Subject: Motorised lab jack for our imaging benches

Hello,

We build imaging set-ups for research labs. Our users set the height of cameras, vessels and fixtures on hand-cranked jacks, and they can't repeat a height or change it from the controller. We need a stepper-driven vertical lab jack, about 300 a year.

It must lift 250 N, with the load's centre up to 25 mm off the table's middle, through at least 100 mm. One full motor step may move the table 0.001 mm at most, yet 100 mm should take no more than 90 seconds. Users focus from the image, so fine steps matter more than absolute height. With the power off the load may not sink more than 0.1 mm overnight, and users must be able to adjust the height by hand, without tools.

It is bolted to optical tables with M6 threads on a 25 mm grid, and our fixtures are held by M6 screws at multiples of 25 mm. Lowered, it must fit in 240 x 200 mm and stand no taller than 380 mm. One person carries it, so 11 kg at most. It is wiped with 70% ethanol.

Our controller drives a two-phase stepper in full steps at 24 V and up to 2 A a phase. It reads one normally closed contact for each end of travel and stops the motor within 0.1 s. The cable ends in a female 9-pin D plug with 4-40 screws. If a limit contact fails, running into the end of travel must not damage the jack.

We would like to pay no more than 1,200 euros each. We understand you have a general precision workshop with printing, sheet metal, welding, turning and milling, and outside foundries, moulders, finishers and dealers in motion components.

Kind regards,
Purchasing, imaging systems

## Design

**What has to be lifted, and how finely**

The table carries 250 N. The parts that rise with it will weigh about 3.9 kg, so the drive lifts about 288 N. An offset of 25 mm adds a tilting moment of 250 × 25 = 6,250 N mm. The harder demand is the pair of step and speed: 0.001 mm a step, but 100 mm in 90 s, which is 1.1 mm/s. The load must also stay up without power.

The obvious lab jack is a scissor. With 160 mm arms folded to 15 degrees, the table stands 41 mm above the lower hinges, and 100 mm of lift brings the arms to 62 degrees. The lift for each millimetre of screw travel then falls from 3.7 to 0.53 mm. A drive fine enough at the bottom is seven times slower at the top. I want a constant ratio, so I use an upright screw.

If the table itself ran on fixed shafts and a fixed screw, they would stick out through its top when it is lowered. So I use two cages that pass through each other. Base, three shafts and upper plate stand still. Carriage, three shafts and table move. The screw stands in the middle and lifts the carriage. Three shafts a cage locate it, and a fourth in each would add two bushes and four supports to the price.

**Getting below a micrometre without losing the load**

A ball screw of 20 mm with 5 mm lead runs easily at small steps, but it also runs back under load. On a direct motor, 288 N would give 288 × 5 / 2π = 229 N mm of back-driving torque, far above a small stepper's detent. A reduction is needed for the step anyway. A 200-step motor through 25:1 gives exactly 0.001 mm, with nothing in hand; 30:1 gives 5 / (200 × 30) = 0.00083 mm. At 600 rpm the table moves 1.67 mm/s, so 100 mm takes 60 s.

A planetary gearhead in line under the screw is one way. Motor, gearhead and coupling would stand about 40 + 45 + 25 = 110 mm tall, and a hand knob below them adds 18 mm. The lowered jack would be about 395 mm high, with its knob against the base plate. A size 025 worm gearbox on its side brings the screw's shoulder 70 mm above the base, and turns the motor out to where a knob on its rear shaft can be reached. Its worm has a lead angle of 4.9 degrees, so normal friction locks it at rest. Shaken free of all friction, the load puts 229 / 30 = 7.6 N mm on the motor, about half the detent I expect.

Lifting needs only about 17 N mm at the motor, taking the worm at 50% and the screw at 90%. Seals and grease will add more, perhaps up to 100 N mm in all. A 42 mm stepper of 0.42 N m and 1.7 A, reckoned to give 210 N mm at 600 rpm, covers that, suits the controller and comes with two shaft ends.

The price of that margin is the jam. If the table is caught in mid travel, the motor can make 0.42 × 30 × 0.5 = 6.3 N m at the screw, and so 2π × 6.3 × 0.9 / 0.005 = 7.1 kN. I size the axial load path for that.

**Hanging the screw**

If the screw stood on its foot, the gearbox's hollow shaft would take the thrust, or a separate bearing would add height. I hang it instead from a double-row angular contact bearing in the upper plate, good for 10 kN. Its 11 mm foot slides, keyed, in the gearbox and takes torque only. The bearing's seat is bored from below, so its cap carries the load: 7.1 kN on four M4 screws is 202 MPa, which stainless screws of class 70 stand, as they yield at 450 MPa; the parts list must name that class. The nut's flange lies under the carriage and pushes it up directly, not through its screws. All shafts butt against the plates at both ends, so a central downward load doesn't depend on the clamps.

**Guiding two cages**

The three lower bushes ride in the carriage and the three upper ones sit in the upper plate. They come closest at the top of travel, 61 mm from middle to middle. There the offset load makes a couple of 6,250 / 61 = 102 N. Each bush is rated at 774 N, so load doesn't size the shafts. Stiffness does: 12 mm shafts would bend three times as far as 16 mm ones. They are hardened, chromed bar, cut to 266 and 202 mm.

Bush flanges 37 mm square reach 58.5 mm to the sides and 88.5 mm to the ends, which gives plates of 120 × 180 mm, and a table of 130 × 190 mm to carry the guards' skirt. All four are 15 mm thick 6061; base, carriage and upper plate come from one blank size. In steel they would add about 6 kg and bring the jack to about 16 kg. At 300 a year I mill them from bar: a casting needs a pattern and the same bored seats afterwards. Riser, bearing cap, motor mount and connector box are milled too; adapter disc, knob, limit dog and input shaft are turned; the switch brackets are sawn from angle, and the guards folded from sheet. Aluminium is anodised last, with seats masked, which suits ethanol wiping.

The price steers the rest to the catalogue: rolled ball screw instead of ground, since absolute height matters less, and bought gearbox, bushes, shaft supports, coupling and motor.

**Two ends of travel**

A lever microswitch stands on the upper plate and meets the table at the bottom. Another hangs below it and meets a post on the carriage at the top. The motor's overrun is 1.67 × 0.1 = 0.17 mm. Beyond each trip, 0.5 mm further, the nut lands on a collar clamped to the screw. If a switch fails, the force stays within screw and nut, and friction on the collar takes much of the torque: 6.3 N m / (0.88 + 0.12 × 13.75 mm) = 2.5 kN, against a collar grip of 4 kN with an M4 screw of class 12.9, which the screw's own line in the parts list must name too. That grip must still be proved on the greased, grooved screw. Four pins of the D connector serve the motor and four the switches.

**Keeping fingers out**

The carriage closes on what lies above and below it, and the table on the upper plate, with up to 7.1 kN behind them. Two angles of 1 mm aluminium sheet close the sides from the base up to 316 mm. Their opening for motor and connector leaves no gap wider than 8 mm. A skirt of two more angles hangs from the table, outside the first two. At the top of travel it still overlaps them by 10 mm, and at the bottom it stays 110 mm above the motor, which leaves room for a hand. The carriage is 1 mm smaller all round than the fixed plates, to run inside the guards, and the table is 5 mm larger, so that the skirt clears their screw heads. Twelve M3 screws free the guards for bolting down and greasing, and for carrying the jack by its carriage.

**Putting it together**

The disc goes on the gearbox, then gearbox and riser on the base; their spigots centre the screw's foot, which is the datum. Base supports and fixed shafts follow, then the carriage with its nut, screw and lower collar, then the upper collar, then the upper plate with bearing and switches. Moving shafts drop through the upper bushes, the switches' cable is laid and clipped, and the table goes on. Six bushes on two sets of shafts could bind, so the supports float in their screw holes until the bored plates have placed the shafts. Motor, knob and connector box come next, and the wires are soldered to the connector. Then each collar is set with a 0.5 mm feeler where its switch has just tripped, which takes up the scatter of the stack. The fixed guards go on from the sides, and the skirt last.

**Check against the brief**

- Travel: met, 114.8 mm between switch trips.
- Load of 250 N, 25 mm off the middle: met for strength, with 288 N on a bearing good for 10 kN and 102 N on bushes rated at 774 N each; tilt of the table to be tested.
- Step: met, 0.00083 mm. On reversal, a lightly loaded table may lose up to 0.12 / (2π × 18) × 5 = 0.005 mm to the worm's backlash, so a fine height is best approached from one side.
- Speed: met by the ratio, 60 s for 100 mm; running torque to be tested.
- Sinking overnight: to be tested.
- Hand setting: provided by the knob; its effort is to be tested. It takes six turns a millimetre, 600 for 100 mm, so it is for setting up only. Whether that is enough must be asked of the buyer.
- Size: met, 219 × 195 mm with guards and 340 mm high near the bottom of travel.
- Mass: met, 10.1 kg with guards.
- Bench and fixtures: met, four M6 holes 100 × 100 mm apart and sixteen M6 threads at multiples of 25 mm.
- Controller: met for 24 V, 1.7 A a phase, male 9-pin connector, a normally closed contact at each end. The brief doesn't give the plug's pin order, which we need before any wire is soldered.
- Running into an end: to be tested. By calculation the collars hold; the knob may be needed to free the nut.
- Ethanol: met for the anodised plates and guards. Screw and shafts stand behind the guards but aren't sealed, and must be kept greased and oiled. Motor and connector stand outside the guards, unsealed too, and need a cover, since the jack is wiped.
- Price: not costed; quotes for 300 a year have to come in before release. Two sizes of plate blank, no moulds or castings, the rolled screw and catalogue units serve it.

Weak spots: nothing limits the force in mid travel. With the guards off, the gaps between the plates are open, so the plug must be pulled first and fingers must stay clear. A jam 25 mm off the middle, near the top of travel, puts 7,100 × 25 / 61 = 2.9 kN sideways on each set of three bushes, which is beyond their rating. A cage that is pulled apart by a jam slips in its shaft clamps. Both stay open: a slipping clutch must replace the plain coupling, or the motor's current be lowered, until the jam force suits bushes and clamps. Raised, with its load off the middle, the jack tips over on a slope of a few degrees unless it is bolted down.

design.py (build123d, millimetres) builds the pieces and their assembly, and ends with product, the parts list, where each made piece names the folder of its shop programs. Its other words: bodies: what moves as one, the first standing still; joins: how the copies of a body hold; joints: a tree, each at 0 in the pose drawn; after: joints that move first; holds_by: the pair that keeps a setting, or hand, or load; flexible: thin and springy; stops: copies that meet at the end of a range; couples: gears, screws, belts and cables; followers: pushed along until they touch; order: each copy with the way it comes from, and how far; show: about six seconds of the product at work; along: threaded on before the wire is fixed; carries: the load of its use; yearly: how many are made in a year; spec: the ratings, loads, sizes and flows of such a product; harnesses: wires and cables with their ends, holds and runs, cut to length. Part 1 of 2:

FILE: design.py
"""Motorized vertical lab jack: a stepper turns a ball screw through a worm gearbox and lifts one cage of plates and shafts through another."""
import math

from build123d import *


# Plates
PLATE_W, PLATE_L, PLATE_T = 120, 180, 15
CARRIAGE_W, CARRIAGE_L = PLATE_W - 2, PLATE_L - 2  # runs inside the fixed guards
TABLE_W, TABLE_L = PLATE_W + 10, PLATE_L + 10  # carries the skirt outside them
CORNER, EDGE = 1.5, 0.5  # chamfers of upright corners and of edges
CARRIAGE_Z, UPPER_Z, TABLE_Z = 108, 281, 325  # undersides
FIXED = [(-30, -70, 0), (30, -70, 0), (0, 70, 180)]  # shafts: x, y, and the turn of their supports
MOVING = [(0, -38, 0), (40, 26, 90), (-40, 26, -90)]  # the third mirrors the second
GRID = 25  # optical table grid, M6
TABLE_HOLES = [(i * GRID, j * GRID) for i in (-2, -1, 1, 2) for j in (-2, -1, 1, 2)]
BENCH_HOLES = [(s * 2 * GRID, y) for s in (-1, 1) for y in (-GRID, 3 * GRID)]  # four M6 screws hold it on the grid
SPARE_HOLES = [(-GRID, -43), (GRID, -43)]  # off the grid, for a bed that is drilled to suit
SINK_D, SINK_H = 11, 6.5  # counterbore for M6
RISER_SPIGOT, RISER_BORE = 30, 20  # the riser centres the gearbox, and so the screw, in the base
CABLE_AT, CABLE_HOLE, CABLE_MOUTH = (37, -29), 7, 0.8  # mouth: chamfer where the carriage slides along the cable
CLEAR = {2.5: 2.9, 3: 3.4, 4: 4.5, 5: 5.5, 6: 6.6}  # ISO 273 clearance holes

# Guides: 16 h6 shafts, SHF16 supports, LMK16 bushes
SHAFT_D, SHAFT_CHAMFER = 16, 1
FIXED_L, MOVING_L = UPPER_Z - PLATE_T, TABLE_Z - CARRIAGE_Z - PLATE_T
SUPPORT_L, SUPPORT_END, SUPPORT_T, SUPPORT_PITCH = 50, 10, 8, 40
SUPPORT_D, SUPPORT_H, LUG_W, LUG_L, SLIT = 28, 16, 20, 17, 1.5
CLAMP_Y, CLAMP_Z = 12.5, 12
BUSH_D, BUSH_L, BUSH_SQUARE, BUSH_ROUND, BUSH_T, BUSH_PCD, BUSH_SINK = 28, 37, 37, 48, 6, 38, 4.1
SEAL_D, SEAL_T, SEAL_LIP = 25, 1.5, 15.5  # the wiper's lip is drawn unstretched; balls and second wiper are left out

# Worm gearbox 025, lying on its side; IEC 56 B14 input
RISER_W, RISER_L, RISER_H = 68, 70, 21
RATIO, MODULE, WHEEL_W, WORM_TURNS, BACKLASH = 30, 1.2, 6, 7, 0.12  # one start, lead angle 4.9 degrees
AXIS_Y, CASE_PAD = 25, 23  # centre distance; side pad from the case's middle
AXIS_Z = PLATE_T + RISER_H + CASE_PAD
WHEEL_R, WORM_R, PRESSURE = MODULE * RATIO / 2, AXIS_Y - MODULE * RATIO / 2, math.radians(20)
CASE_W, CASE_FRONT, CASE_REAR, CASE_H, CHEEK_T, FOOT_PITCH = 70, 35, 48, 42, 10, 45
CASE_PCD, CASE_THREAD, CASE_SPIGOT, RECESS_H = 55, 12, 45, 2.5
HUB_D, HUB_L, HUB_BORE = 20, 50, 11
FLANGE_X, FLANGE_D, FLANGE_T, FLANGE_PCD, FLANGE_SPIGOT = 45, 80, 5, 65, 50
WORM_D, WORM_BORE, WORM_DEEP, WORM_END, WORM_TAIL = 17, 9, 21, 42, 26
OUT_KEY, IN_KEY = (4, 20, 2.5), (3, 16, 1.8)  # DIN 6885: width, length, depth of the seat

# Ball screw 20 x 5: it hangs from a fixed bearing 3202 in the upper plate; its foot slides in the gearbox, which gives it torque only
SCREW_D, LEAD, GROOVE_R, GROOVE_DEEP = 20, 5, 1.7, 1.4  # the rolled groove runs out at both shoulders; here it stops short
BEARING_BORE, BEARING_D, BEARING_W, BEARING_RACE = 15, 35, 15.9, 22
SEAT_H, SEAT_THROUGH = 12, 29  # bored from below
BEARING_Z = UPPER_Z + SEAT_H - BEARING_W
CAP_S, CAP_T, CAP_PCD, CAP_THREAD, CAP_SINK_D, CAP_SINK_H = 44, 8, 46, 11, 7.5, 4.2
CAP_NIP, CAP_BORE = 0.1, BEARING_D + 0.2  # the cap stands off the plate, so that it clamps the outer ring
CAP_Z = UPPER_Z - CAP_NIP - CAP_T
CAP_RECESS = CAP_Z + CAP_T - BEARING_Z
LOCK_D, LOCK_H, LOCK_THREAD = 25, 8, 10  # lock nut M15 x 1
SCREW_L, JOURNAL_L, TIP_L = 192, 48, BEARING_W + LOCK_THREAD  # ends
SCREW_Z = BEARING_Z - SCREW_L  # the lower shoulder stands 1 clear of the hollow shaft
NUT_D, NUT_L, NUT_FLANGE, NUT_FLATS, NUT_T, NUT_PCD = 36, 41, 58, 44, 10, 47  # flange
WIPER_D, WIPER_T, WIPER_SUNK, WIPER_SET = 27, 5, 0.5, 3  # sunk, and its set screw, from the nut's top
GREASE_DEEP = 7.5  # M6 port in the flange's flat

# Motor end; NEMA 17 face
DISC_T, DISC_BORE, BOSS_H, FIT = 10, 30, 2, 0.04  # FIT: play of a spigot
MOUNT_W, MOUNT_H, MOUNT_L, MOUNT_CORNER = 60, 42, 38, 5
MOUNT_PITCH, MOUNT_SINK_D, MOUNT_SINK_H = (50, 24), 7.5, 6
MOTOR_GRIP, MOTOR_SINK_D = 12, 6.5  # under the motor screws' heads
MOTOR_S, MOTOR_L, MOTOR_CAP, MOTOR_PITCH, PILOT_D = 42.3, 40, 9.5, 31, 22
MOTOR_SHAFT, MOTOR_FLAT, FRONT_SHAFT, REAR_SHAFT = 5, 2, 24, 13  # flat: from the axis
MOUNT_X = FLANGE_X + DISC_T
MOTOR_X = MOUNT_X + MOUNT_L
STUD_L, STUD_OUT = 16, 4  # M5 studs in the disc, and how far they stand behind the gearbox's flange
COUPLING_D, COUPLING_L, COUPLING_HUB, COUPLING_BORE, COUPLING_FLAT = 19, 25, 8, 8, 3.5  # bore and flat at the worm's end
COUPLING_X, KEY_HOLE = MOUNT_X + 4, 5  # a key reaches each set screw through the mount's rear
COUPLING_SETS = (COUPLING_HUB / 2, COUPLING_L - COUPLING_HUB / 2)
KEY_HOLES = [COUPLING_X - MOUNT_X + along for along in COUPLING_SETS]
INPUT_D, STUB_L, FLAT_L = 12, 20, 7
INPUT_X = WORM_END - STUB_L + 1  # one shoulder stands 1 off the worm, the other seats on the coupling
INPUT_L = COUPLING_X + COUPLING_HUB - INPUT_X
KNOB_D, KNOB_T, KNOB_HUB_D, KNOB_HUB_L, KNOB_DEEP, KNOB_SET = 30, 10, 14, 7, 13, 3.5
KNOB_X = MOTOR_X + MOTOR_L + 1.5

# Connector box; DE-9 cut-out and 4-40 posts
BOX_L, BOX_H, BOX_T, BOX_WALL, BOX_DROP = MOUNT_L, 16, 15, 5, 3
BOX_SCREW_X, BOX_SCREW_PITCH, BOX_THREAD = 3.5, 9, 7  # thread depth
SUB_X, SUB_PITCH, SUB_FLANGE, SUB_T, POST_D, POST_PITCH = 22.5, 25, (30.8, 12.5), 1, 2.85, 0.635
PIN_PITCH, PIN_ROWS, CUP_L = 2.77, 2.84, 6
WINDOW, POCKET_L, POCKET_X, POCKET_R = (20, 11.5), 29, 21.5, 2
PINCH = 2.5  # the cable ways grip the 2.9 mm cables, and take the pull off the solder
NOTCHES = [(0, 2, 4, BOX_T - 1), (0, 7, PINCH, BOX_T - BOX_WALL), (BOX_L, -3, PINCH, PINCH)]  # end, reach, width, depth
BOX_Y, BOX_Z = AXIS_Y - MOUNT_W / 2, AXIS_Z - BOX_DROP

# Limit switches, on brackets sawn from angle 25 x 25 x 4
BRACKET_X, BRACKET_Y, BRACKET_W, BRACKET_FOOT, BRACKET_T = 36, -32, 20, 18, 4
BRACKET_H, FOOT_HOLES, FOOT_HOLE_Y = 25, 10, 14
DOG_AT, DOG_D, DOG_H, DOG_SINK_D, DOG_SINK_H = (38, -41), 15, 20, 9, 8
SWITCH_L, SWITCH_H, SWITCH_T, SWITCH_BELOW, SWITCH_PITCH = 19.8, 10.2, 6.4, 2.9, 9.5
HINGE, LEVER_L, LEVER_LIFT, PLUNGER_X = (-8.6, 7.6), 16, 12.5, -2.5
TERMINALS, TERMINAL_L = {"COM": -8, "NO": 0.8, "NC": 8}, 4  # short lugs
SWITCH_UP = 17  # from the plate to the switch's holes; the upright stands 0.7 above the case and guards it
PRESSED = 8.6  # lever above the switch's holes at a hard stop; it trips at 9.1 and bottoms at 8.3
STOP_GAP = SWITCH_UP + PRESSED  # from the upper plate to the table, or to the dog, at a hard stop
WIRE_SLOT, WIRE_UP = (13, 4), 6.5  # the wires' way through the bracket
CLIP_BORE, CLIP_W, CLIP_T, CLIP_REACH, CLIP_UP = 2.8, 7, 1, 7, 21.5  # P-clip behind the hanging bracket; reach: from cable to screw
CLIP_HOLE = (CABLE_AT[0] - CLIP_REACH - BRACKET_X, CLIP_UP)

# Travel: past each switch the nut lands on a clamp collar on the screw. The collars are set before the guards go on, each with a 0.5 feeler
# against the nut where its switch has just tripped, which takes up the scatter of the switch and of the whole stack.
# A stall on a collar makes 2.5 kN within screw and nut; the guides take its torque, 30 N each.
DOWN = TABLE_Z - (UPPER_Z + PLATE_T + STOP_GAP)
UP = UPPER_Z - STOP_GAP - (CARRIAGE_Z + PLATE_T + DOG_H)
COLLAR_D, COLLAR_H, COLLAR_CLAMP = 35, 9, (4, 13.5)  # clamp: the seat of its screw
COLLAR_Z = [CARRIAGE_Z - NUT_T - DOWN - COLLAR_H / 2, CARRIAGE_Z + NUT_L + UP + COLLAR_H / 2]  # middles

# Guards of folded sheet: two halves round base and upper plate, and a skirt of two halves that hangs from the table outside them
GUARD_T, GUARD_BEND, GUARD_PLAY = 1, 1, 1.5  # play: between the halves, at the open corners
GUARD_Z, GUARD_TOP = 1, 316  # the table's underside comes down to 321.6
SKIRT_Z, SKIRT_H = 194, 144  # overlaps the fixed guards by 10 at the top of travel, clears the motor by 110 at the bottom
GUARD_AT, GUARD_THREAD = (30, 50), 6  # M3 screws: x on the short walls, y on the long ones; thread depth

CAP_HEADS = {2: (3.8, 1.5), 2.5: (4.5, 2), 3: (5.5, 2.5), 4: (7, 3), 5: (8.5, 4), 6: (10, 5)}  # ISO 4762: head, key
BUTTON_HEADS = {3: (5.7, 1.65, 2), 6: (10.5, 3.3, 4)}  # ISO 7380: head, its height, key
LOW = (Align.CENTER, Align.CENTER, Align.MIN)
HIGH = (Align.CENTER, Align.CENTER, Align.MAX)
FLIP, REARWARD = Rot(0, 180, 0), Rot(0, 0, -90)  # the rotor stands with its flats and key toward the rear


def grid(dx, dy):
    return [(i * dx / 2, j * dy / 2) for i, j in ((1, 1), (-1, 1), (-1, -1), (1, -1))]


def four(pcd):
    """Four holes at 45 degrees on a bolt circle."""
    return grid(pcd / math.sqrt(2), pcd / math.sqrt(2))


def centres(shafts):
    return [(x, y) for x, y, _ in shafts]


def support_holes(shafts):
    return [(x + s * math.cos(math.radians(a)), y + s * math.sin(math.radians(a))) for x, y, a in shafts for s in (-SUPPORT_PITCH / 2, SUPPORT_PITCH / 2)]


def bush_holes(shafts):
    return [(x + u, y + v) for x, y, _ in shafts for u, v in four(BUSH_PCD)]


def edge_holes(width, length, z):
    """Places of the guards' screws on a plate's four edges: left, front, right, rear. Their z points outward."""
    x, y = GUARD_AT
    return [Location((-width / 2, y, z), (0, -90, 0)), Location((x, -length / 2, z), (90, 0, 0)),
            Location((width / 2, -y, z), (0, 90, 0)), Location((-x, length / 2, z), (-90, 0, 0))]


FOOT_AT = [(s * FOOT_HOLES / 2, FOOT_HOLE_Y) for s in (-1, 1)]
SWITCH_HOLES = [(s * SWITCH_PITCH / 2, SWITCH_UP) for s in (-1, 1)]
BRACKET_HOLES = [(BRACKET_X + x, BRACKET_Y - y) for x, y in FOOT_AT]
BOX_HOLES = [(BOX_SCREW_X, s * BOX_SCREW_PITCH / 2) for s in (-1, 1)]
POST_HOLES = [(SUB_X + s * SUB_PITCH / 2, 0) for s in (-1, 1)]
PINS = [((k - 2) * PIN_PITCH, PIN_ROWS / 2) for k in range(5)] + [((k - 1.5) * PIN_PITCH, -PIN_ROWS / 2) for k in range(4)]


def block(width, length, height, corner=CORNER):
    """A block with chamfered corners and edges."""
    with BuildPart() as blank:
        Box(width, length, height, align=LOW)
        chamfer(blank.edges().filter_by(Axis.Z), corner)
        chamfer(blank.edges().filter_by(Plane.XY), EDGE)
    return blank.part


# Made pieces

def make_base_plate():
    with BuildPart() as plate:
        add(block(PLATE_W, PLATE_L, PLATE_T))
        with Locations(*support_holes(FIXED)):
            Hole(5 / 2)
        with Locations(Plane.XY.offset(PLATE_T)), Locations(*BENCH_HOLES, *SPARE_HOLES):
            CounterBoreHole(CLEAR[6] / 2, SINK_D / 2, SINK_H)
        with Locations(Rot(180, 0, 0)), Locations(*four(CASE_PCD)):  # gearbox screws from below
            CounterBoreHole(CLEAR[6] / 2, SINK_D / 2, SINK_H)
        Hole(RISER_SPIGOT / 2)
        with Locations(*edge_holes(PLATE_W, PLATE_L, PLATE_T / 2)):
            Hole(3 / 2, GUARD_THREAD)
    return plate.part


def make_carriage_plate():
    with BuildPart() as plate:
        add(block(CARRIAGE_W, CARRIAGE_L, PLATE_T))
        for places, d in ((centres(FIXED), BUSH_D), (bush_holes(FIXED), 4), (support_holes(MOVING), 5), (four(NUT_PCD), 6), ([DOG_AT], 5), ([CABLE_AT], CABLE_HOLE)):
            with Locations(*places):
                Hole(d / 2)
        Hole(NUT_D / 2)
        chamfer(plate.edges().filter_by(GeomType.CIRCLE).filter_by(lambda e: math.isclose(e.radius, CABLE_HOLE / 2)), CABLE_MOUTH)
    return plate.part


def make_upper_plate():
    with BuildPart() as plate:
        add(block(PLATE_W, PLATE_L, PLATE_T))
        for places, d in ((centres(MOVING), BUSH_D), (bush_holes(MOVING), 4), (support_holes(FIXED), 5), (BRACKET_HOLES, 3), ([CABLE_AT], CABLE_HOLE)):
            with Locations(*places):
                Hole(d / 2)
        with Locations(Rot(180, 0, 0)):  # bearing seat and the threads for its cap
            CounterBoreHole(SEAT_THROUGH / 2, BEARING_D / 2, SEAT_H)
            with Locations(*four(CAP_PCD)):
                Hole(4 / 2, CAP_THREAD)
        with Locations(*edge_holes(PLATE_W, PLATE_L, PLATE_T / 2)):
            Hole(3 / 2, GUARD_THREAD)
    return plate.part


def make_table():
    with BuildPart() as plate:
        add(block(TABLE_W, TABLE_L, PLATE_T))
        with Locations(*edge_holes(TABLE_W, TABLE_L, PLATE_T / 2)):
            Hole(3 / 2, GUARD_THREAD)
        with Locations(*TABLE_HOLES):
            Hole(6 / 2)
        with Locations(*support_holes(MOVING)):
            Hole(5 / 2)
    return plate.part


def make_riser():
    with BuildPart() as riser:
        add(block(RISER_W, RISER_L, RISER_H, EDGE * 2))
        Cylinder((RISER_SPIGOT - FIT) / 2, RECESS_H, align=HIGH)
        chamfer(riser.edges().group_by(Axis.Z)[0], EDGE)
        with Locations((0, 0, RISER_H)):  # takes the gearbox's side spigot
            CounterBoreHole(RISER_BORE / 2, CASE_SPIGOT / 2, RECESS_H)
        with Locations(*four(CASE_PCD)):
            Hole(CLEAR[6] / 2)
    return riser.part


def make_shaft(length):
    with BuildPart() as shaft:
        Cylinder(SHAFT_D / 2, length, align=LOW)
        chamfer(shaft.edges().filter_by(GeomType.CIRCLE), SHAFT_CHAMFER)
    return shaft.part


def make_adapter_disc():
    with BuildPart() as disc:
        Cylinder(FLANGE_D / 2, DISC_T, align=LOW)
        Cylinder((FLANGE_SPIGOT - FIT) / 2, RECESS_H, align=HIGH)  # B14 spigot
        Hole(DISC_BORE / 2)
        chamfer(disc.edges().filter_by(GeomType.CIRCLE).filter_by(lambda e: e.radius > FLANGE_D / 2 - 1), EDGE)
        with Locations(*four(FLANGE_PCD)):
            Hole(5 / 2)
        with Locations(*grid(*MOUNT_PITCH)):
            Hole(4 / 2)
    return disc.part


def make_motor_mount():
    with BuildPart() as mount:
        add(block(MOUNT_W, MOUNT_H, MOUNT_L, MOUNT_CORNER))
        Cylinder((DISC_BORE - FIT) / 2, BOSS_H, align=HIGH)  # centres in the disc
        chamfer(mount.edges().group_by(Axis.Z)[0], EDGE)
        Hole(PILOT_D / 2)
        with Locations(Plane.XY.offset(MOUNT_L)), Locations(*grid(*MOUNT_PITCH)):
            CounterBoreHole(CLEAR[4] / 2, MOUNT_SINK_D / 2, MOUNT_SINK_H)
        with Locations(Rot(180, 0, 0)), Locations(*grid(MOTOR_PITCH, MOTOR_PITCH)):
            CounterBoreHole(CLEAR[3] / 2, MOTOR_SINK_D / 2, MOUNT_L - MOTOR_GRIP)
        with Locations(*[Location((-MOUNT_W / 2, y - BOX_DROP, z), (0, -90, 0)) for z, y in BOX_HOLES]):
            Hole(2.5 / 2, BOX_THREAD)
        with Locations(*[Location((MOUNT_W / 2, 0, z), (0, 90, 0)) for z in KEY_HOLES]):
            Hole(KEY_HOLE / 2, MOUNT_W / 2)
    return mount.part


def make_input_shaft():
    width, length, seat = IN_KEY
    with BuildPart() as shaft:
        for start, end, d in ((0, STUB_L, WORM_BORE - FIT / 2), (STUB_L, INPUT_L - COUPLING_HUB, INPUT_D), (INPUT_L - COUPLING_HUB, INPUT_L, COUPLING_BORE - FIT / 2)):
            with Locations((0, 0, start)):
                Cylinder(d / 2, end - start, align=LOW)
        chamfer(shaft.edges().filter_by(GeomType.CIRCLE).filter_by(lambda e: e.radius > WORM_BORE / 2 or not 1 < e.center().Z < INPUT_L - 1), EDGE)
        with BuildSketch(Plane.XZ.offset(seat - WORM_BORE / 2)), Locations((0, STUB_L / 2)):
            SlotOverall(length, width, rotation=90)
        extrude(amount=-width, mode=Mode.SUBTRACT)
        with Locations((0, COUPLING_FLAT, INPUT_L)):
            Box(COUPLING_BORE, 1, FLAT_L, align=(Align.CENTER, Align.MIN, Align.MAX), mode=Mode.SUBTRACT)
    return shaft.part


def make_bearing_cap():
    with BuildPart() as cap:
        add(block(CAP_S, CAP_S, CAP_T))
        with Locations((0, 0, CAP_T)):
            CounterBoreHole(SEAT_THROUGH / 2, CAP_BORE / 2, CAP_RECESS)
        with Locations(Rot(180, 0, 0)), Locations(*four(CAP_PCD)):
            CounterBoreHole(CLEAR[4] / 2, CAP_SINK_D / 2, CAP_SINK_H)
    return cap.part


def make_knob():
    with BuildPart() as knob:
        with Locations((0, 0, KNOB_HUB_L)):
            Cylinder(KNOB_D / 2, KNOB_T, align=LOW)
        chamfer(knob.edges().filter_by(GeomType.CIRCLE), EDGE)
        Cylinder(KNOB_HUB_D / 2, KNOB_HUB_L, align=LOW)
        Cylinder(MOTOR_SHAFT / 2, KNOB_DEEP, align=LOW, mode=Mode.SUBTRACT)
        with Locations(Location((0, KNOB_HUB_D / 2, KNOB_SET), (-90, 0, 0))):
            Hole(3 / 2, KNOB_HUB_D / 2)
    return knob.part


def make_connector_box():
    with BuildPart() as box:
        with Locations((BOX_L / 2, 0)):
            add(block(BOX_L, BOX_H, BOX_T, EDGE * 2))
        with BuildSketch(), Locations((POCKET_X, 0)):
            RectangleRounded(POCKET_L, WINDOW[1], POCKET_R)
        extrude(amount=BOX_T - BOX_WALL, mode=Mode.SUBTRACT)
        with BuildSketch(), Locations((SUB_X, 0)):
            RectangleRounded(*WINDOW, POCKET_R)
        extrude(amount=BOX_T, mode=Mode.SUBTRACT)
        for x, reach, width, deep in NOTCHES:
            with BuildSketch(), Locations((x, 0)):
                SlotCenterToCenter(2 * abs(reach), width)
            extrude(amount=deep, mode=Mode.SUBTRACT)
        with Locations(*BOX_HOLES):
            Hole(CLEAR[2.5] / 2)
        with Locations(Plane.XY.offset(BOX_T)), Locations(*POST_HOLES):
            Hole(POST_D / 2, BOX_WALL)
    return box.part


def make_switch_bracket():
    with BuildPart() as bracket:
        Box(BRACKET_W, BRACKET_FOOT, BRACKET_T, align=(Align.CENTER, Align.MIN, Align.MIN))
        chamfer(bracket.edges().filter_by(Axis.Z).group_by(Axis.Y)[-1], EDGE * 2)
        Box(BRACKET_W, BRACKET_T, BRACKET_H, align=(Align.CENTER, Align.MIN, Align.MIN))
        with Locations(*FOOT_AT):
            Hole(CLEAR[3] / 2)
        with BuildSketch(Plane.XZ):
            with Locations(*SWITCH_HOLES):
                Circle(2 / 2)
            with Locations(CLIP_HOLE):
                Circle(3 / 2)
            with Locations((0, WIRE_UP)):
                SlotOverall(*WIRE_SLOT)
        extrude(amount=-BRACKET_T, mode=Mode.SUBTRACT)
    return bracket.part


def make_limit_dog():
    with BuildPart() as dog:
        Cylinder(DOG_D / 2, DOG_H, align=LOW)
        chamfer(dog.edges().filter_by(GeomType.CIRCLE), EDGE)
        with Locations((0, 0, DOG_H)):
            CounterBoreHole(CLEAR[5] / 2, DOG_SINK_D / 2, DOG_SINK_H)
    return dog.part


def guard_half(width, length, height, rows):
    """Two walls of folded sheet, at the left and the front of a plate, with a row of screw holes at each height."""
    with BuildPart() as sheet:
        with BuildSketch():
            RectangleRounded(width + 2 * GUARD_T, length + 2 * GUARD_T, GUARD_BEND + GUARD_T)
            RectangleRounded(width, length, GUARD_BEND, mode=Mode.SUBTRACT)
            with Locations((width / 2 - GUARD_PLAY, length / 2 - GUARD_PLAY)):
                Rectangle(width + GUARD_T, length + GUARD_T, align=(Align.MAX, Align.MAX), mode=Mode.INTERSECT)
        extrude(amount=height)
        with Locations(*[at for z in rows for at in edge_holes(width, length, z)[:2]]):
            Cylinder(CLEAR[3] / 2, 4 * GUARD_T, mode=Mode.SUBTRACT)
    return sheet.part


def make_plain_guard():
    return guard_half(PLATE_W, PLATE_L, GUARD_TOP - GUARD_Z, [z + PLATE_T / 2 - GUARD_Z for z in (0, UPPER_Z)])


def make_motor_guard():
    with BuildPart() as guard:
        add(Rot(0, 0, 180) * make_plain_guard())
        with Locations((PLATE_W / 2, AXIS_Y, AXIS_Z - GUARD_Z)):  # slides over the motor and its mount
            Box(4 * GUARD_T, MOUNT_W + 3, MOTOR_S + 3, mode=Mode.SUBTRACT)
        with Locations((PLATE_W / 2, BOX_Y, BOX_Z - GUARD_Z)):  # and over the connector
            Box(4 * GUARD_T, BOX_T + 8, BOX_H + 3, align=(Align.CENTER, Align.MAX, Align.CENTER), mode=Mode.SUBTRACT)
    return guard.part


def make_table_skirt():
    return guard_half(TABLE_W, TABLE_L, SKIRT_H, [TABLE_Z + PLATE_T / 2 - SKIRT_Z])


# Bought units

def make_shaft_support():
    ear, flat, r = SUPPORT_L / 2, SUPPORT_END / 2, SUPPORT_D / 2
    touch = math.atan2(flat, ear) + math.acos(r / math.hypot(ear, flat))  # where the flange's edge meets the boss
    tx, ty = r * math.cos(touch), r * math.sin(touch)
    with BuildPart() as support:
        with BuildSketch() as flange:
            Polygon((ear, -flat), (ear, flat), (tx, ty), (-tx, ty), (-ear, flat), (-ear, -flat), (-tx, -ty), (tx, -ty), align=None)
            fillet(flange.vertices().filter_by(lambda v: abs(v.X) > r), 2)
        extrude(amount=SUPPORT_T)
        with BuildSketch() as boss:
            Rectangle(LUG_W, LUG_L, align=(Align.CENTER, Align.MIN))
            fillet(boss.vertices().group_by(Axis.Y)[-1], 1)
            Circle(r)
        extrude(amount=SUPPORT_H)
        Hole(SHAFT_D / 2)
        Box(SLIT, LUG_L, SUPPORT_H, align=(Align.CENTER, Align.MIN, Align.MIN), mode=Mode.SUBTRACT)
        with GridLocations(SUPPORT_PITCH, 0, 2, 1):
            Hole(CLEAR[5] / 2)
        with Locations(Location((LUG_W / 2 + 2, CLAMP_Y, CLAMP_Z), (0, 90, 0))):
            CounterBoreHole(CLEAR[4] / 2, 7.4 / 2, 2, LUG_W / 2 + 2)
            Hole(4 / 2, LUG_W + 4)
    return support.part


def make_ball_bush():
    with BuildPart() as bush:
        with BuildSketch():
            Rectangle(BUSH_SQUARE, BUSH_SQUARE)
            Circle(BUSH_ROUND / 2, mode=Mode.INTERSECT)
        extrude(amount=BUSH_T)
        Cylinder(BUSH_D / 2, BUSH_L - BUSH_T, align=HIGH)
        chamfer(bush.edges().group_by(Axis.Z)[0] + bush.edges().group_by(Axis.Z)[-1], 0.4)
        with Locations(Plane.XY.offset(BUSH_T)), Locations(*four(BUSH_PCD)):
            CounterBoreHole(CLEAR[4] / 2, 7.5 / 2, BUSH_SINK, BUSH_T)
        with Locations((0, 0, BUSH_T)):
            CounterBoreHole(SHAFT_D / 2 + 0.02, SEAL_D / 2, SEAL_T + 0.3)
    return bush.part


def make_ring(bore, outside, width):
    with BuildPart() as ring:
        Cylinder(outside / 2, width, align=LOW)
        Hole(bore / 2)
    return ring.part


def make_ball_screw():
    width, length, seat = OUT_KEY
    groove = thread_groove(Pos(SCREW_D / 2 - GROOVE_DEEP + GROOVE_R, 0) * Circle(GROOVE_R), LEAD)
    with BuildPart() as screw:
        Cylinder(SCREW_D / 2, SCREW_L, align=LOW, rotation=(0, 0, 90))
        chamfer(screw.edges().filter_by(GeomType.CIRCLE), EDGE)
        Cylinder(HUB_BORE / 2, JOURNAL_L, align=HIGH)
        with Locations((0, 0, SCREW_L)):
            Cylinder(BEARING_BORE / 2, TIP_L, align=LOW)
        chamfer(screw.edges().group_by(Axis.Z)[0] + screw.edges().group_by(Axis.Z)[-1], 1)
        with BuildSketch(Plane.XZ.offset(seat - HUB_BORE / 2)), Locations((0, -JOURNAL_L / 2)):
            SlotOverall(length, width, rotation=90)
        extrude(amount=-width, mode=Mode.SUBTRACT)
        with Locations(*[(0, 0, z) for z in range(4, int(SCREW_L) - LEAD - 3, LEAD)]):
            add(groove, mode=Mode.SUBTRACT)
    return screw.part


def make_ball_nut():
    with BuildPart() as nut:
        Cylinder(NUT_FLANGE / 2, NUT_T, align=HIGH)
        Box(NUT_FLATS, NUT_FLANGE, NUT_T, align=HIGH, mode=Mode.INTERSECT)
        with Locations(*four(NUT_PCD), (0, NUT_PCD / 2), (0, -NUT_PCD / 2)):
            Hole(CLEAR[6] / 2)
        Cylinder(NUT_D / 2, NUT_L, align=LOW)
        chamfer(nut.edges().group_by(Axis.Z)[-1], 0.8)
        with Locations((0, 0, NUT_L)):  # seat of the wiper; the lower one is left out
            CounterBoreHole(SCREW_D / 2, WIPER_D / 2, WIPER_SUNK + WIPER_T)
        with Locations(Location((NUT_D / 2, 0, NUT_L - WIPER_SET), (0, 90, 0))):
            Hole(3 / 2, NUT_D / 4)
        with Locations(Location((-NUT_FLATS / 2, 0, -NUT_T / 2), (0, -90, 0))):
            CounterBoreHole(3 / 2, 6 / 2, GREASE_DEEP, NUT_FLATS / 2)
    return nut.part


def make_grease_nipple():
    head = Plane(origin=(0, 0, 4.5), x_dir=(1, 0, -1), z_dir=(0, -1, 0))  # DIN 71412 B: it leans 45 degrees
    with BuildPart() as nipple:
        Cylinder(6 / 2, 5.5, align=HIGH)
        with BuildSketch():
            RegularPolygon(9 / 2, 6, major_radius=False, rotation=30)
        extrude(amount=8)
        with BuildSketch(head):
            Polygon((0, 0), (3, 0), (3, 5), (2.45, 6.4), (2.45, 7.8), (3.25, 8.8), (3.25, 9.9), (1.6, 12.5), (0, 12.5), align=None)
        revolve(axis=Axis(head.origin, head.y_dir))
    return nipple.part


def make_stop_collar():
    seat, across = COLLAR_CLAMP
    with BuildPart() as collar:
        Cylinder(COLLAR_D / 2, COLLAR_H)
        chamfer(collar.edges().filter_by(GeomType.CIRCLE), EDGE)
        Hole(SCREW_D / 2)
        Box(SLIT, COLLAR_D, COLLAR_H, align=(Align.CENTER, Align.MIN, Align.CENTER), mode=Mode.SUBTRACT)
        with Locations(Location((COLLAR_D / 2, across, 0), (0, 90, 0))):
            CounterBoreHole(CLEAR[4] / 2, 7.2 / 2, COLLAR_D / 2 - seat, COLLAR_D / 2)
            Hole(4 / 2, COLLAR_D)
    return collar.part


def make_lock_nut():
    with BuildPart() as nut:
        Cylinder(LOCK_D / 2, LOCK_H, align=LOW)
        chamfer(nut.edges().group_by(Axis.Z)[0], 2)
        Hole(BEARING_BORE / 2)
        with PolarLocations(LOCK_D / 2, 3, 60):  # spanner slots
            Box(4, 3, LOCK_H, align=LOW, mode=Mode.SUBTRACT)
        with PolarLocations(LOCK_D / 2, 3), Locations(Location((0, 0, 4.6), (0, 90, 0))):  # locking screws, a little sunk
            CounterBoreHole(1, 2, 1, 2)
    return nut.part


def make_gearbox_case():
    length, middle, cheek = CASE_FRONT + CASE_REAR, (CASE_REAR - CASE_FRONT) / 2, (CASE_H - CHEEK_T) / 2
    with BuildPart() as case:
        for z, thick, inset in ((0, CASE_H, 5), (cheek, CHEEK_T, 0), (-cheek, CHEEK_T, 0), (4, 2, 0.5), (-3, 2, 0.5)):  # core, cheeks, fins
            with BuildSketch(Plane.XY.offset(z)), Locations((0, middle)):
                RectangleRounded(CASE_W - 2 * inset, length - 2 * inset, 4)
            extrude(amount=thick / 2, both=True)
        with GridLocations(CASE_W, 0, 2, 1), Locations((0, 0, cheek), (0, 0, -cheek)):  # waist between the feet
            Box(6, 32, CHEEK_T, mode=Mode.SUBTRACT)
        Cylinder(CASE_PCD / 2 + 4, 2 * CASE_PAD)
        Cylinder((CASE_SPIGOT - FIT) / 2, 2 * CASE_PAD + 3)
        for y in (-CASE_FRONT, CASE_REAR):  # bolt slots of the feet
            with BuildSketch(Plane.XZ.offset(-y)), GridLocations(FOOT_PITCH, CASE_H, 2, 2):
                SlotOverall(14, 6, rotation=90)
            extrude(amount=6, both=True, mode=Mode.SUBTRACT)
        with Locations(Plane.YZ.offset(FLANGE_X)), Locations((AXIS_Y, 0)):
            Cylinder(CASE_H / 2 - 1, FLANGE_X, align=HIGH)
            Cylinder(FLANGE_D / 2, FLANGE_T, align=HIGH)
            CounterBoreHole(WORM_D / 2 + 0.05, FLANGE_SPIGOT / 2, RECESS_H + 0.3, FLANGE_X + WORM_TAIL + 0.05)
            with Locations(*four(FLANGE_PCD)):
                Hole(CLEAR[5] / 2, FLANGE_T)
        with Locations(Plane.YZ.offset(5 - WORM_TAIL)), Locations((AXIS_Y, 0)):  # the worm's thrust bearing
            Cylinder(WORM_D / 2 + 2.1, 4.1, mode=Mode.SUBTRACT)
        for side in (Plane.XY, Plane.YX):
            with Locations(side.offset(CASE_PAD)), Locations(*four(CASE_PCD)):
                Cylinder(6 / 2, CASE_THREAD, align=HIGH, mode=Mode.SUBTRACT)
        Cylinder(WHEEL_R + 2, WHEEL_W + 0.1, mode=Mode.SUBTRACT)  # the wheel's room and bearings
        Hole(HUB_D / 2 + 0.05)
    return case.part


def keyed_bore(bore, key):
    width, _, seat = key
    with BuildSketch() as outline:
        Circle(bore / 2)
        Rectangle(width, bore / 2 - seat + width + 0.2, align=(Align.CENTER, Align.MIN))
    return outline.sketch


def make_gearbox_wheel():
    def half_tooth(r):
        involute = lambda a: math.tan(a) - a
        return (math.pi * MODULE / 2 - BACKLASH) / (2 * WHEEL_R) + involute(PRESSURE) - involute(math.acos(min(WHEEL_R * math.cos(PRESSURE) / r, 1)))

    flank = [WHEEL_R - 1.25 * MODULE, WHEEL_R, WHEEL_R + MODULE]
    tooth = [(r, -half_tooth(r)) for r in flank] + [(r, half_tooth(r)) for r in flank[::-1]]
    outline = [(-r * math.sin(a + k * math.tau / RATIO), r * math.cos(a + k * math.tau / RATIO)) for k in range(RATIO) for r, a in tooth]
    twist = math.degrees(WHEEL_W / 2 * MODULE / (2 * WORM_R) / WHEEL_R)  # the teeth lean by the worm's lead angle
    with BuildPart() as wheel:
        for side in (-1, 1):
            with BuildSketch(Plane.XY.offset(side * WHEEL_W / 2)):
                Polygon(*outline, align=None, rotation=side * twist)
        loft(ruled=True)
        Cylinder(HUB_D / 2, HUB_L)
        extrude(keyed_bore(HUB_BORE, OUT_KEY), amount=HUB_L, both=True, mode=Mode.SUBTRACT)
    return wheel.part


def thread_groove(profile, pitch):
    """One turn of a right-hand groove about z."""
    with BuildPart() as groove:
        with BuildLine():
            turn = Helix(pitch, pitch, profile.center().X)
        with BuildSketch(Plane.XZ):
            add(profile)
        sweep(path=turn, is_frenet=True)
    return groove.part


def make_gearbox_worm():
    pitch, neck = math.pi * MODULE, WORM_TURNS * math.pi * MODULE / 2 + 5
    gap = [(WORM_R + h, pitch / 4 + h * math.tan(PRESSURE)) for h in (-1.25 * MODULE, 1.3 * MODULE)]
    groove = thread_groove(Polygon(*gap, *[(r, -z) for r, z in gap[::-1]], align=None), pitch)
    with BuildPart() as worm:
        Cylinder(WORM_R + MODULE, 2 * neck, rotation=(0, 0, 90))
        with Locations(*[(0, 0, (k - WORM_TURNS / 2) * pitch) for k in range(WORM_TURNS)]):
            add(groove, mode=Mode.SUBTRACT)
        for start, end, d in ((neck, WORM_END, WORM_D), (-WORM_TAIL, -neck, WORM_D), (3 - WORM_TAIL, 7 - WORM_TAIL, WORM_D + 4)):
            with Locations((0, 0, start)):
                Cylinder(d / 2, end - start, align=LOW)
        extrude(Pos(0, 0, WORM_END) * REARWARD * keyed_bore(WORM_BORE, IN_KEY), amount=-WORM_DEEP, mode=Mode.SUBTRACT)
    return worm.part


def make_coupling():
    pitch, flexing = 2.5, COUPLING_L - 2 * COUPLING_HUB
    slit = thread_groove(Pos(COUPLING_D / 2 - 2.5, 0) * Rectangle(6, 0.5), pitch)
    with BuildPart() as coupling:
        Cylinder(COUPLING_D / 2, COUPLING_L, align=LOW, rotation=(0, 0, 180))
        chamfer(coupling.edges().filter_by(GeomType.CIRCLE), EDGE)
        with Locations(Rot(180, 0, 0)):
            CounterBoreHole(MOTOR_SHAFT / 2, COUPLING_BORE / 2, COUPLING_HUB)
        with Locations((0, 0, COUPLING_L / 2)):
            Cylinder(COUPLING_BORE / 2 + 0.5, flexing, mode=Mode.SUBTRACT)
            with Locations(*[(0, 0, (k - 1.5) * pitch) for k in range(3)]):
                add(slit, mode=Mode.SUBTRACT)
        with Locations(*[Location((0, COUPLING_D / 2, z), (-90, 0, 0)) for z in COUPLING_SETS]):
            Hole(4 / 2, COUPLING_D / 2)
    return coupling.part


def make_key(width, length, _):
    with BuildPart() as key:
        with BuildSketch():
            SlotOverall(length, width)
        extrude(amount=width)
        chamfer(key.edges().group_by(Axis.Z)[0] + key.edges().group_by(Axis.Z)[-1], 0.2)
    return key.part


def motor_slice(start, thick, corner):
    with BuildPart() as part:
        with Locations((0, 0, start)):
            Box(MOTOR_S, MOTOR_S, thick, align=LOW)
        chamfer(part.edges().filter_by(Axis.Z), corner)
        fillet(part.edges().filter_by(Axis.Z), 3)
        Hole(MOTOR_SHAFT / 2 + 0.1)
    return part.part


def make_motor_caps():
    with BuildPart() as caps:
        add([motor_slice(0, MOTOR_CAP, 3.5), motor_slice(MOTOR_L - MOTOR_CAP, MOTOR_CAP, 3.5)])
        with Locations((0, 0, -2)):
            add(make_ring(MOTOR_SHAFT + 0.2, PILOT_D - FIT, 2))
        with Locations(*grid(MOTOR_PITCH, MOTOR_PITCH)):
            Cylinder(3 / 2, 4.5, align=LOW, mode=Mode.SUBTRACT)
            with Locations((0, 0, MOTOR_L)):  # sunk heads of the tie screws
                Hole(3.2, 2.5)
                with Locations((0, 0, -0.4)):
                    Cylinder(2.7, 2.1, align=HIGH)
                    Box(3, 0.7, 1.2, align=HIGH, mode=Mode.SUBTRACT)
                    Box(0.7, 3, 1.2, align=HIGH, mode=Mode.SUBTRACT)
        with Locations((0, 0, MOTOR_L)):
            Hole(4.5, 1)
    return caps.part


def make_motor_outlet():
    with BuildPart() as outlet:
        Box(1.5, 16, MOTOR_CAP - 2, align=(Align.MAX, Align.CENTER, Align.MIN))
        with Locations((-1, 0, 0)):
            Box(1, 8, MOTOR_CAP - 3.5, align=(Align.MAX, Align.CENTER, Align.MIN), mode=Mode.SUBTRACT)
    return outlet.part


def make_motor_shaft():
    with BuildPart() as shaft:
        with Locations((0, 0, -FRONT_SHAFT)):
            Cylinder(MOTOR_SHAFT / 2, FRONT_SHAFT + MOTOR_L + REAR_SHAFT, align=LOW)
        chamfer(shaft.edges().filter_by(GeomType.CIRCLE), 0.3)
        with Locations((0, MOTOR_FLAT, -FRONT_SHAFT), (0, MOTOR_FLAT, MOTOR_L + 2)):
            Box(MOTOR_SHAFT, 1, 15, align=(Align.CENTER, Align.MIN, Align.MIN), mode=Mode.SUBTRACT)
    return shaft.part


def d_shape(width, height):
    with BuildSketch() as outline:
        Trapezoid(width + 0.8, height, 80, rotation=180)
        fillet(outline.vertices(), 2.4)
    return outline.sketch


def make_connector_shell():
    with BuildPart() as shell:
        with BuildSketch():
            RectangleRounded(*SUB_FLANGE, 1)
            with GridLocations(SUB_PITCH, 0, 2, 1):
                Circle(3.1 / 2, mode=Mode.SUBTRACT)
        extrude(amount=SUB_T)
        extrude(d_shape(17.8, 9.2), amount=SUB_T + 6, dir=(0, 0, 1))
        extrude(d_shape(17, 8.4), amount=SUB_T + 6, dir=(0, 0, 1), mode=Mode.SUBTRACT)
    return shell.part


def make_connector_insert():
    with BuildPart() as insert:
        with BuildSketch(Plane.XY.offset(SUB_T)):
            add(d_shape(17, 8.4))
            with Locations(*PINS):
                Circle(0.5, mode=Mode.SUBTRACT)
        extrude(amount=-4)
    return insert.part


def make_connector_pins():
    with BuildPart() as pins:
        with BuildSketch(Plane.XY.offset(-CUP_L)), Locations(*PINS):
            Circle(0.5)
        extrude(amount=CUP_L + SUB_T + 5)
    return pins.part


def make_connector_post():
    with BuildPart() as post:
        with BuildSketch():
            RegularPolygon(4.75 / 2, 6, major_radius=False, rotation=30)
        extrude(amount=4.8)
        Cylinder(POST_D / 2, SUB_T + BOX_WALL - 0.5, align=HIGH)
        with Locations((0, 0, 4.8)):
            Hole(POST_D / 2, 4)
    return post.part


def make_switch_case():
    top = SWITCH_H - SWITCH_BELOW
    with BuildPart() as case:
        with Locations((0, top - SWITCH_H / 2)):
            Box(SWITCH_L, SWITCH_H, SWITCH_T, align=LOW)
        chamfer(case.edges().filter_by(Axis.Z), 0.4)
        with GridLocations(SWITCH_PITCH, 0, 2, 1):
            Hole(2.35 / 2)
        with Locations((PLUNGER_X, top - 1.4, SWITCH_T / 2)):
            Box(2.9, 2.8, 2.1, mode=Mode.SUBTRACT)
        with Locations((*HINGE, SWITCH_T / 2)):
            Cylinder(0.65, 3.8, mode=Mode.SUBTRACT)
    return case.part


def make_switch_lever():
    under = HINGE[1] + (PLUNGER_X - HINGE[0]) * math.tan(math.radians(LEVER_LIFT))
    with BuildPart() as lever:
        with Locations(Location((*HINGE, SWITCH_T / 2), (0, 0, LEVER_LIFT))):
            Cylinder(0.6, 3.6)
            Box(LEVER_L, 0.3, 3.6, align=(Align.MIN, Align.CENTER, Align.CENTER))
        with Locations(Location((PLUNGER_X, under - 0.1, SWITCH_T / 2), (90, 0, 0))):  # plunger
            Cylinder(1, 2.5, align=LOW)
    return lever.part


def make_switch_terminals():
    with BuildPart() as tabs:
        with Locations(*[(x, -SWITCH_BELOW - TERMINAL_L / 2, SWITCH_T / 2) for x in TERMINALS.values()]):
            Box(0.5, TERMINAL_L, 3.2)
        with Locations((0, 1.6 - SWITCH_BELOW - TERMINAL_L, SWITCH_T / 2)):
            Cylinder(0.8, SWITCH_L, rotation=(0, 90, 0), mode=Mode.SUBTRACT)
    return tabs.part


def make_cable_clip():
    loop = CLIP_BORE / 2 + CLIP_T
    with BuildPart() as clip:
        with BuildSketch(Plane.XZ):
            Rectangle(CLIP_REACH + CLIP_W / 2, 2 * CLIP_T, align=(Align.MIN, Align.MIN))  # both legs, drawn shut
            with Locations((0, loop)):
                Circle(loop)
                Circle(CLIP_BORE / 2, mode=Mode.SUBTRACT)
        extrude(amount=CLIP_W / 2, both=True)
        fillet(clip.edges().filter_by(Axis.Z).group_by(Axis.X)[-1], 0.4 * CLIP_W)
        with Locations((CLIP_REACH, 0)):
            Hole(CLEAR[3] / 2)
    return clip.part


def make_cap_screw(d, length):
    head, key = CAP_HEADS[d]
    with BuildPart() as screw:
        Cylinder(head / 2, d, align=LOW)
        Cylinder(d / 2, length, align=HIGH)
        chamfer(screw.edges().group_by(Axis.Z)[0] + screw.edges().group_by(Axis.Z)[-1], d / 10)
        with BuildSketch(Plane.XY.offset(d)):
            RegularPolygon(key / 2, 6, major_radius=False)
        extrude(amount=-0.55 * d, mode=Mode.SUBTRACT)
    return screw.part


def make_set_screw(d, length):
    with BuildPart() as screw:
        Cylinder(d / 2, length, align=HIGH)
        chamfer(screw.edges().group_by(Axis.Z)[0], 0.12 * d)
        with BuildSketch():
            RegularPolygon(d / 4, 6, major_radius=False)
        extrude(amount=-d / 2, mode=Mode.SUBTRACT)
    return screw.part


def make_button_screw(d, length):
    head, high, key = BUTTON_HEADS[d]
    with BuildPart() as screw:
        with BuildSketch(Plane.XZ):
            with BuildLine():
                Polyline((0.4 * d, high), (0, high), (0, -length), (0.4 * d, -length), (d / 2, 0.1 * d - length), (d / 2, 0), (head / 2, 0), (head / 2, 0.15 * high))
                RadiusArc((0.4 * d, high), (head / 2, 0.15 * high), d)
            make_face()
        revolve(axis=Axis.Z)
        with BuildSketch(Plane.XY.offset(high)):
            RegularPolygon(key / 2, 6, major_radius=False)
        extrude(amount=-0.6 * high, mode=Mode.SUBTRACT)
    return screw.part


def make_flange_nut():
    with BuildPart() as nut:
        with BuildSketch():
            RegularPolygon(8 / 2, 6, major_radius=False)
        extrude(amount=2.5)
        Hole(5 / 2)
    return nut.part


def on_axis(x):
    """A place on the motor's axis: its z points to the knob, its y up."""
    return Plane.YZ.offset(x).location * Pos(AXIS_Y, AXIS_Z)

BOX = Plane.XZ.offset(-BOX_Y).location * Pos(MOUNT_X, BOX_Z)
SWITCH_Y = BRACKET_Y - BRACKET_T
SWITCH_Z = [UPPER_Z + PLATE_T + SWITCH_UP, UPPER_Z - SWITCH_UP]

if __name__ == "__main__":
    supports = [Pos(x, y, z) * Rot(0, 0, a) * way for shafts, z, way in ((FIXED, PLATE_T, Pos()), (MOVING, CARRIAGE_Z + PLATE_T, Pos()), (FIXED, UPPER_Z, FLIP), (MOVING, TABLE_Z, FLIP)) for x, y, a in shafts]
    bushes = [Pos(x, y, z + PLATE_T) for shafts, z in ((FIXED, CARRIAGE_Z), (MOVING, UPPER_Z)) for x, y, _ in shafts]
    brackets = [Location((BRACKET_X, BRACKET_Y, UPPER_Z + PLATE_T), (0, 0, 180)), Location((BRACKET_X, BRACKET_Y, UPPER_Z), (180, 0, 0))]
    switches = [Location((BRACKET_X, SWITCH_Y, SWITCH_Z[0]), (90, 0, 0)), Location((BRACKET_X, SWITCH_Y - SWITCH_T, SWITCH_Z[1]), (-90, 0, 0))]
    motor, connector = on_axis(MOTOR_X), BOX * Pos(SUB_X, 0, BOX_T)
    shaft, coupling, knob = (on_axis(x) * REARWARD for x in (INPUT_X, COUPLING_X, KNOB_X))
    upright, keyed = Rot(-90, 0, 0), Rot(-90, 0, 90)
    support, bush, seal, post = make_shaft_support(), make_ball_bush(), make_ring(SEAL_LIP, SEAL_D, SEAL_T), make_connector_post()
    fixed_shaft, moving_shaft, bracket = make_shaft(FIXED_L), make_shaft(MOVING_L), make_switch_bracket()
    case, lever, terminals = make_switch_case(), make_switch_lever(), make_switch_terminals()
    collar, stud, nut, grub, button = make_stop_collar(), make_set_screw(5, STUD_L), make_flange_nut(), make_set_screw(4, 5), make_button_screw(6, 20)
    collars = [Location((0, 0, z), (0, 0, 180)) for z in COLLAR_Z]
    studs = [on_axis(FLANGE_X - FLANGE_T) * Pos(x, y) for x, y in four(FLANGE_PCD)]
    clip = Plane(origin=(CABLE_AT[0], BRACKET_Y, UPPER_Z - CLIP_UP), x_dir=(-1, 0, 0), z_dir=(0, 1, 0)).location
    skirt, guard_screw = make_table_skirt(), make_button_screw(3, 5)
    guard_places = [at for width, length, z in ((PLATE_W, PLATE_L, 0), (PLATE_W, PLATE_L, UPPER_Z), (TABLE_W, TABLE_L, TABLE_Z)) for at in edge_holes(width, length, z + PLATE_T / 2)]
    cap = {size: make_cap_screw(*size) for size in ((2, 10), (2.5, 20), (3, 10), (3, 16), (4, 12), (4, 16), (4, 40), (5, 20), (6, 40))}
    assembly = Compound(children=[
        make_base_plate(),  # Base plate-1
        Pos(0, 0, CARRIAGE_Z) * make_carriage_plate(),  # Carriage plate-1
        Pos(0, 0, UPPER_Z) * make_upper_plate(),  # Upper plate-1
        Pos(0, 0, TABLE_Z) * make_table(),  # Table-1
        *[Pos(x, y, PLATE_T) * fixed_shaft for x, y in centres(FIXED)],  # Fixed shaft
        *[Pos(x, y, CARRIAGE_Z + PLATE_T) * moving_shaft for x, y in centres(MOVING)],  # Moving shaft
        *[at * support for at in supports],  # Shaft support
        *[at * Pos(s * SUPPORT_PITCH / 2, 0, SUPPORT_T) * cap[5, 20] for at in supports for s in (-1, 1)],  # Support screw
        *[at * Location((LUG_W / 2, CLAMP_Y, CLAMP_Z), (0, 90, 0)) * cap[4, 16] for at in supports],  # Clamp screw
        *[at * bush for at in bushes],  # Ball bush
        *[at * Pos(0, 0, BUSH_T - SEAL_T - 0.3) * seal for at in bushes],  # Bush seal
        *[at * Pos(x, y, BUSH_T - BUSH_SINK) * cap[4, 12] for at in bushes for x, y in four(BUSH_PCD)],  # Bush screw
        Pos(0, 0, PLATE_T) * make_riser(),  # Riser-1
        Pos(0, 0, AXIS_Z) * make_gearbox_case(),  # Gearbox case-1
        Pos(0, 0, AXIS_Z) * make_gearbox_wheel(),  # Gearbox wheel-1
        on_axis(0) * make_gearbox_worm(),  # Gearbox worm-1
        *[Pos(x, y, SINK_H) * FLIP * cap[6, 40] for x, y in four(CASE_PCD)],  # Gearbox screw
        Pos(0, 0, SCREW_Z) * make_ball_screw(),  # Ball screw-1
        Pos(0, 0, CARRIAGE_Z) * make_ball_nut(),  # Ball nut-1
        Pos(0, 0, CARRIAGE_Z + NUT_L - WIPER_SUNK - WIPER_T) * make_ring(SCREW_D + 0.2, WIPER_D, WIPER_T),  # Nut wiper-1
        Location((WIPER_D / 2 + 3, 0, CARRIAGE_Z + NUT_L - WIPER_SET), (0, 90, 0)) * make_set_screw(3, 3),  # Wiper screw-1
        Plane(origin=(-NUT_FLATS / 2, 0, CARRIAGE_Z - NUT_T / 2), x_dir=(0, 0, -1), z_dir=(-1, 0, 0)).location * make_grease_nipple(),  # Grease nipple-1
        *[at * collar for at in collars],  # Stop collar
        *[at * Location((*COLLAR_CLAMP, 0), (0, 90, 0)) * cap[4, 12] for at in collars],  # Collar screw
        *[Pos(x, y, CARRIAGE_Z - NUT_T) * FLIP * button for x, y in four(NUT_PCD)],  # Nut screw
        Pos(0, HUB_BORE / 2 - OUT_KEY[2], SCREW_Z - JOURNAL_L / 2) * keyed * make_key(*OUT_KEY),  # Output key-1
        Pos(0, 0, BEARING_Z) * make_ring(BEARING_BORE, BEARING_RACE, BEARING_W),  # Bearing inner ring-1
        Pos(0, 0, BEARING_Z) * make_ring(BEARING_RACE + 0.2, BEARING_D, BEARING_W),  # Bearing outer ring-1
        Pos(0, 0, CAP_Z) * make_bearing_cap(),  # Bearing cap-1
        *[Pos(x, y, CAP_Z + CAP_SINK_H) * FLIP * cap[4, 12] for x, y in four(CAP_PCD)],  # Cap screw
        Location((0, 0, BEARING_Z + BEARING_W), (0, 0, 90)) * make_lock_nut(),  # Lock nut-1
        on_axis(FLANGE_X) * make_adapter_disc(),  # Adapter disc-1
        *[at * Pos(0, 0, STUD_L - STUD_OUT) * stud for at in studs],  # Flange stud
        *[at * FLIP * nut for at in studs],  # Flange nut
        on_axis(MOUNT_X) * make_motor_mount(),  # Motor mount-1
        *[motor * Pos(x, y, -MOUNT_SINK_H) * cap[4, 40] for x, y in grid(*MOUNT_PITCH)],  # Mount screw
        motor * make_motor_caps(),  # Motor caps-1
        motor * motor_slice(MOTOR_CAP, MOTOR_L - 2 * MOTOR_CAP, 6),  # Motor stator-1
        motor * Pos(-MOTOR_S / 2, 0, MOTOR_L - MOTOR_CAP) * make_motor_outlet(),  # Motor lead outlet-1
        motor * REARWARD * make_motor_shaft(),  # Motor shaft-1
        *[motor * Pos(x, y, -MOTOR_GRIP) * FLIP * cap[3, 16] for x, y in grid(MOTOR_PITCH, MOTOR_PITCH)],  # Motor screw
        shaft * make_input_shaft(),  # Input shaft-1
        shaft * Pos(0, WORM_BORE / 2 - IN_KEY[2], STUB_L / 2) * keyed * make_key(*IN_KEY),  # Input key-1
        coupling * make_coupling(),  # Coupling-1
        *[coupling * Pos(0, flat + 5, z) * upright * grub for flat, z in zip((COUPLING_FLAT, MOTOR_FLAT), COUPLING_SETS)],  # Coupling set screw
        knob * make_knob(),  # Knob-1
        knob * Pos(0, MOTOR_FLAT + 4, KNOB_SET) * upright * make_set_screw(3, 4),  # Knob set screw-1
        BOX * make_connector_box(),  # Connector box-1
        *[BOX * Pos(x, y, BOX_T) * cap[2.5, 20] for x, y in BOX_HOLES],  # Box screw
        connector * make_connector_shell(),  # Connector shell-1
        connector * make_connector_insert(),  # Connector insert-1
        connector * make_connector_pins(),  # Connector pins-1
        *[BOX * Pos(x, y, BOX_T + SUB_T) * post for x, y in POST_HOLES],  # Connector post
        Pos(*DOG_AT, CARRIAGE_Z + PLATE_T) * make_limit_dog(),  # Limit dog-1
        Pos(*DOG_AT, CARRIAGE_Z + PLATE_T + DOG_H - DOG_SINK_H) * cap[5, 20],  # Dog screw-1
        *[at * bracket for at in brackets],  # Switch bracket
        *[at * Pos(x, y, BRACKET_T) * cap[3, 10] for at in brackets for x, y in FOOT_AT],  # Bracket screw
        *[at * case for at in switches],  # Switch case
        *[at * lever for at in switches],  # Switch lever
        *[at * terminals for at in switches],  # Switch terminals
        *[at * Pos(s * SWITCH_PITCH / 2, BRACKET_T + SWITCH_T, SWITCH_UP) * upright * cap[2, 10] for at in brackets for s in (-1, 1)],  # Switch screw
        clip * make_cable_clip(),  # Cable clip-1
        clip * Pos(CLIP_REACH, 0, 2 * CLIP_T) * make_button_screw(3, 5),  # Clip screw-1
        Pos(0, 0, GUARD_Z) * make_plain_guard(),  # Plain guard-1
        Pos(0, 0, GUARD_Z) * make_motor_guard(),  # Motor guard-1
        *[Location((0, 0, SKIRT_Z), (0, 0, turn)) * skirt for turn in (0, 180)],  # Table skirt
        *[at * Pos(0, 0, GUARD_T) * guard_screw for at in guard_places],  # Guard screw
    ])


def copies(name, first, last):
    return [f"{name}-{k}" for k in range(first, last + 1)]


def made(name, material="aluminium 6061-T6", finish="#232326 anodised aluminium"):
    return {name: {"folder": name.lower().replace(" ", "_"), "material": material, "finish": finish}}


def unit(name, material, finish, grams, threads=()):
    return {"bought": name, "material": material, "finish": finish, "grams": grams, "threads": list(threads)}


def thread(male, d, pitch, start, end):
    return {"male": male, "d": d, "pitch": pitch, "from": start, "to": end}


def put(names, way, travel):
    return {"put": names, "from": way, "travel": travel}


def clamp_steps(first, shafts, side):
    """Each clamp screw goes in across its support's slit; four come round a neighbour."""
    around = {1: [[17, 0, 0], [0, 0, 20], [0, -60, 0]], 6: [[0, -17, 0], [0, 0, 20], [-60, 0, 0]], 8: [[-17, 0, 0], [0, 0, -20], [0, -60, 0]], 11: [[0, -32, 0], [60, 0, 0]]}
    straight = [[[17 * side * round(math.cos(math.radians(a))), 17 * side * round(math.sin(math.radians(a))), 0]] for _, _, a in shafts]
    return [{"put": [f"Clamp screw-{k}"], "path": around.get(k, path)} for k, path in enumerate(straight, first)]
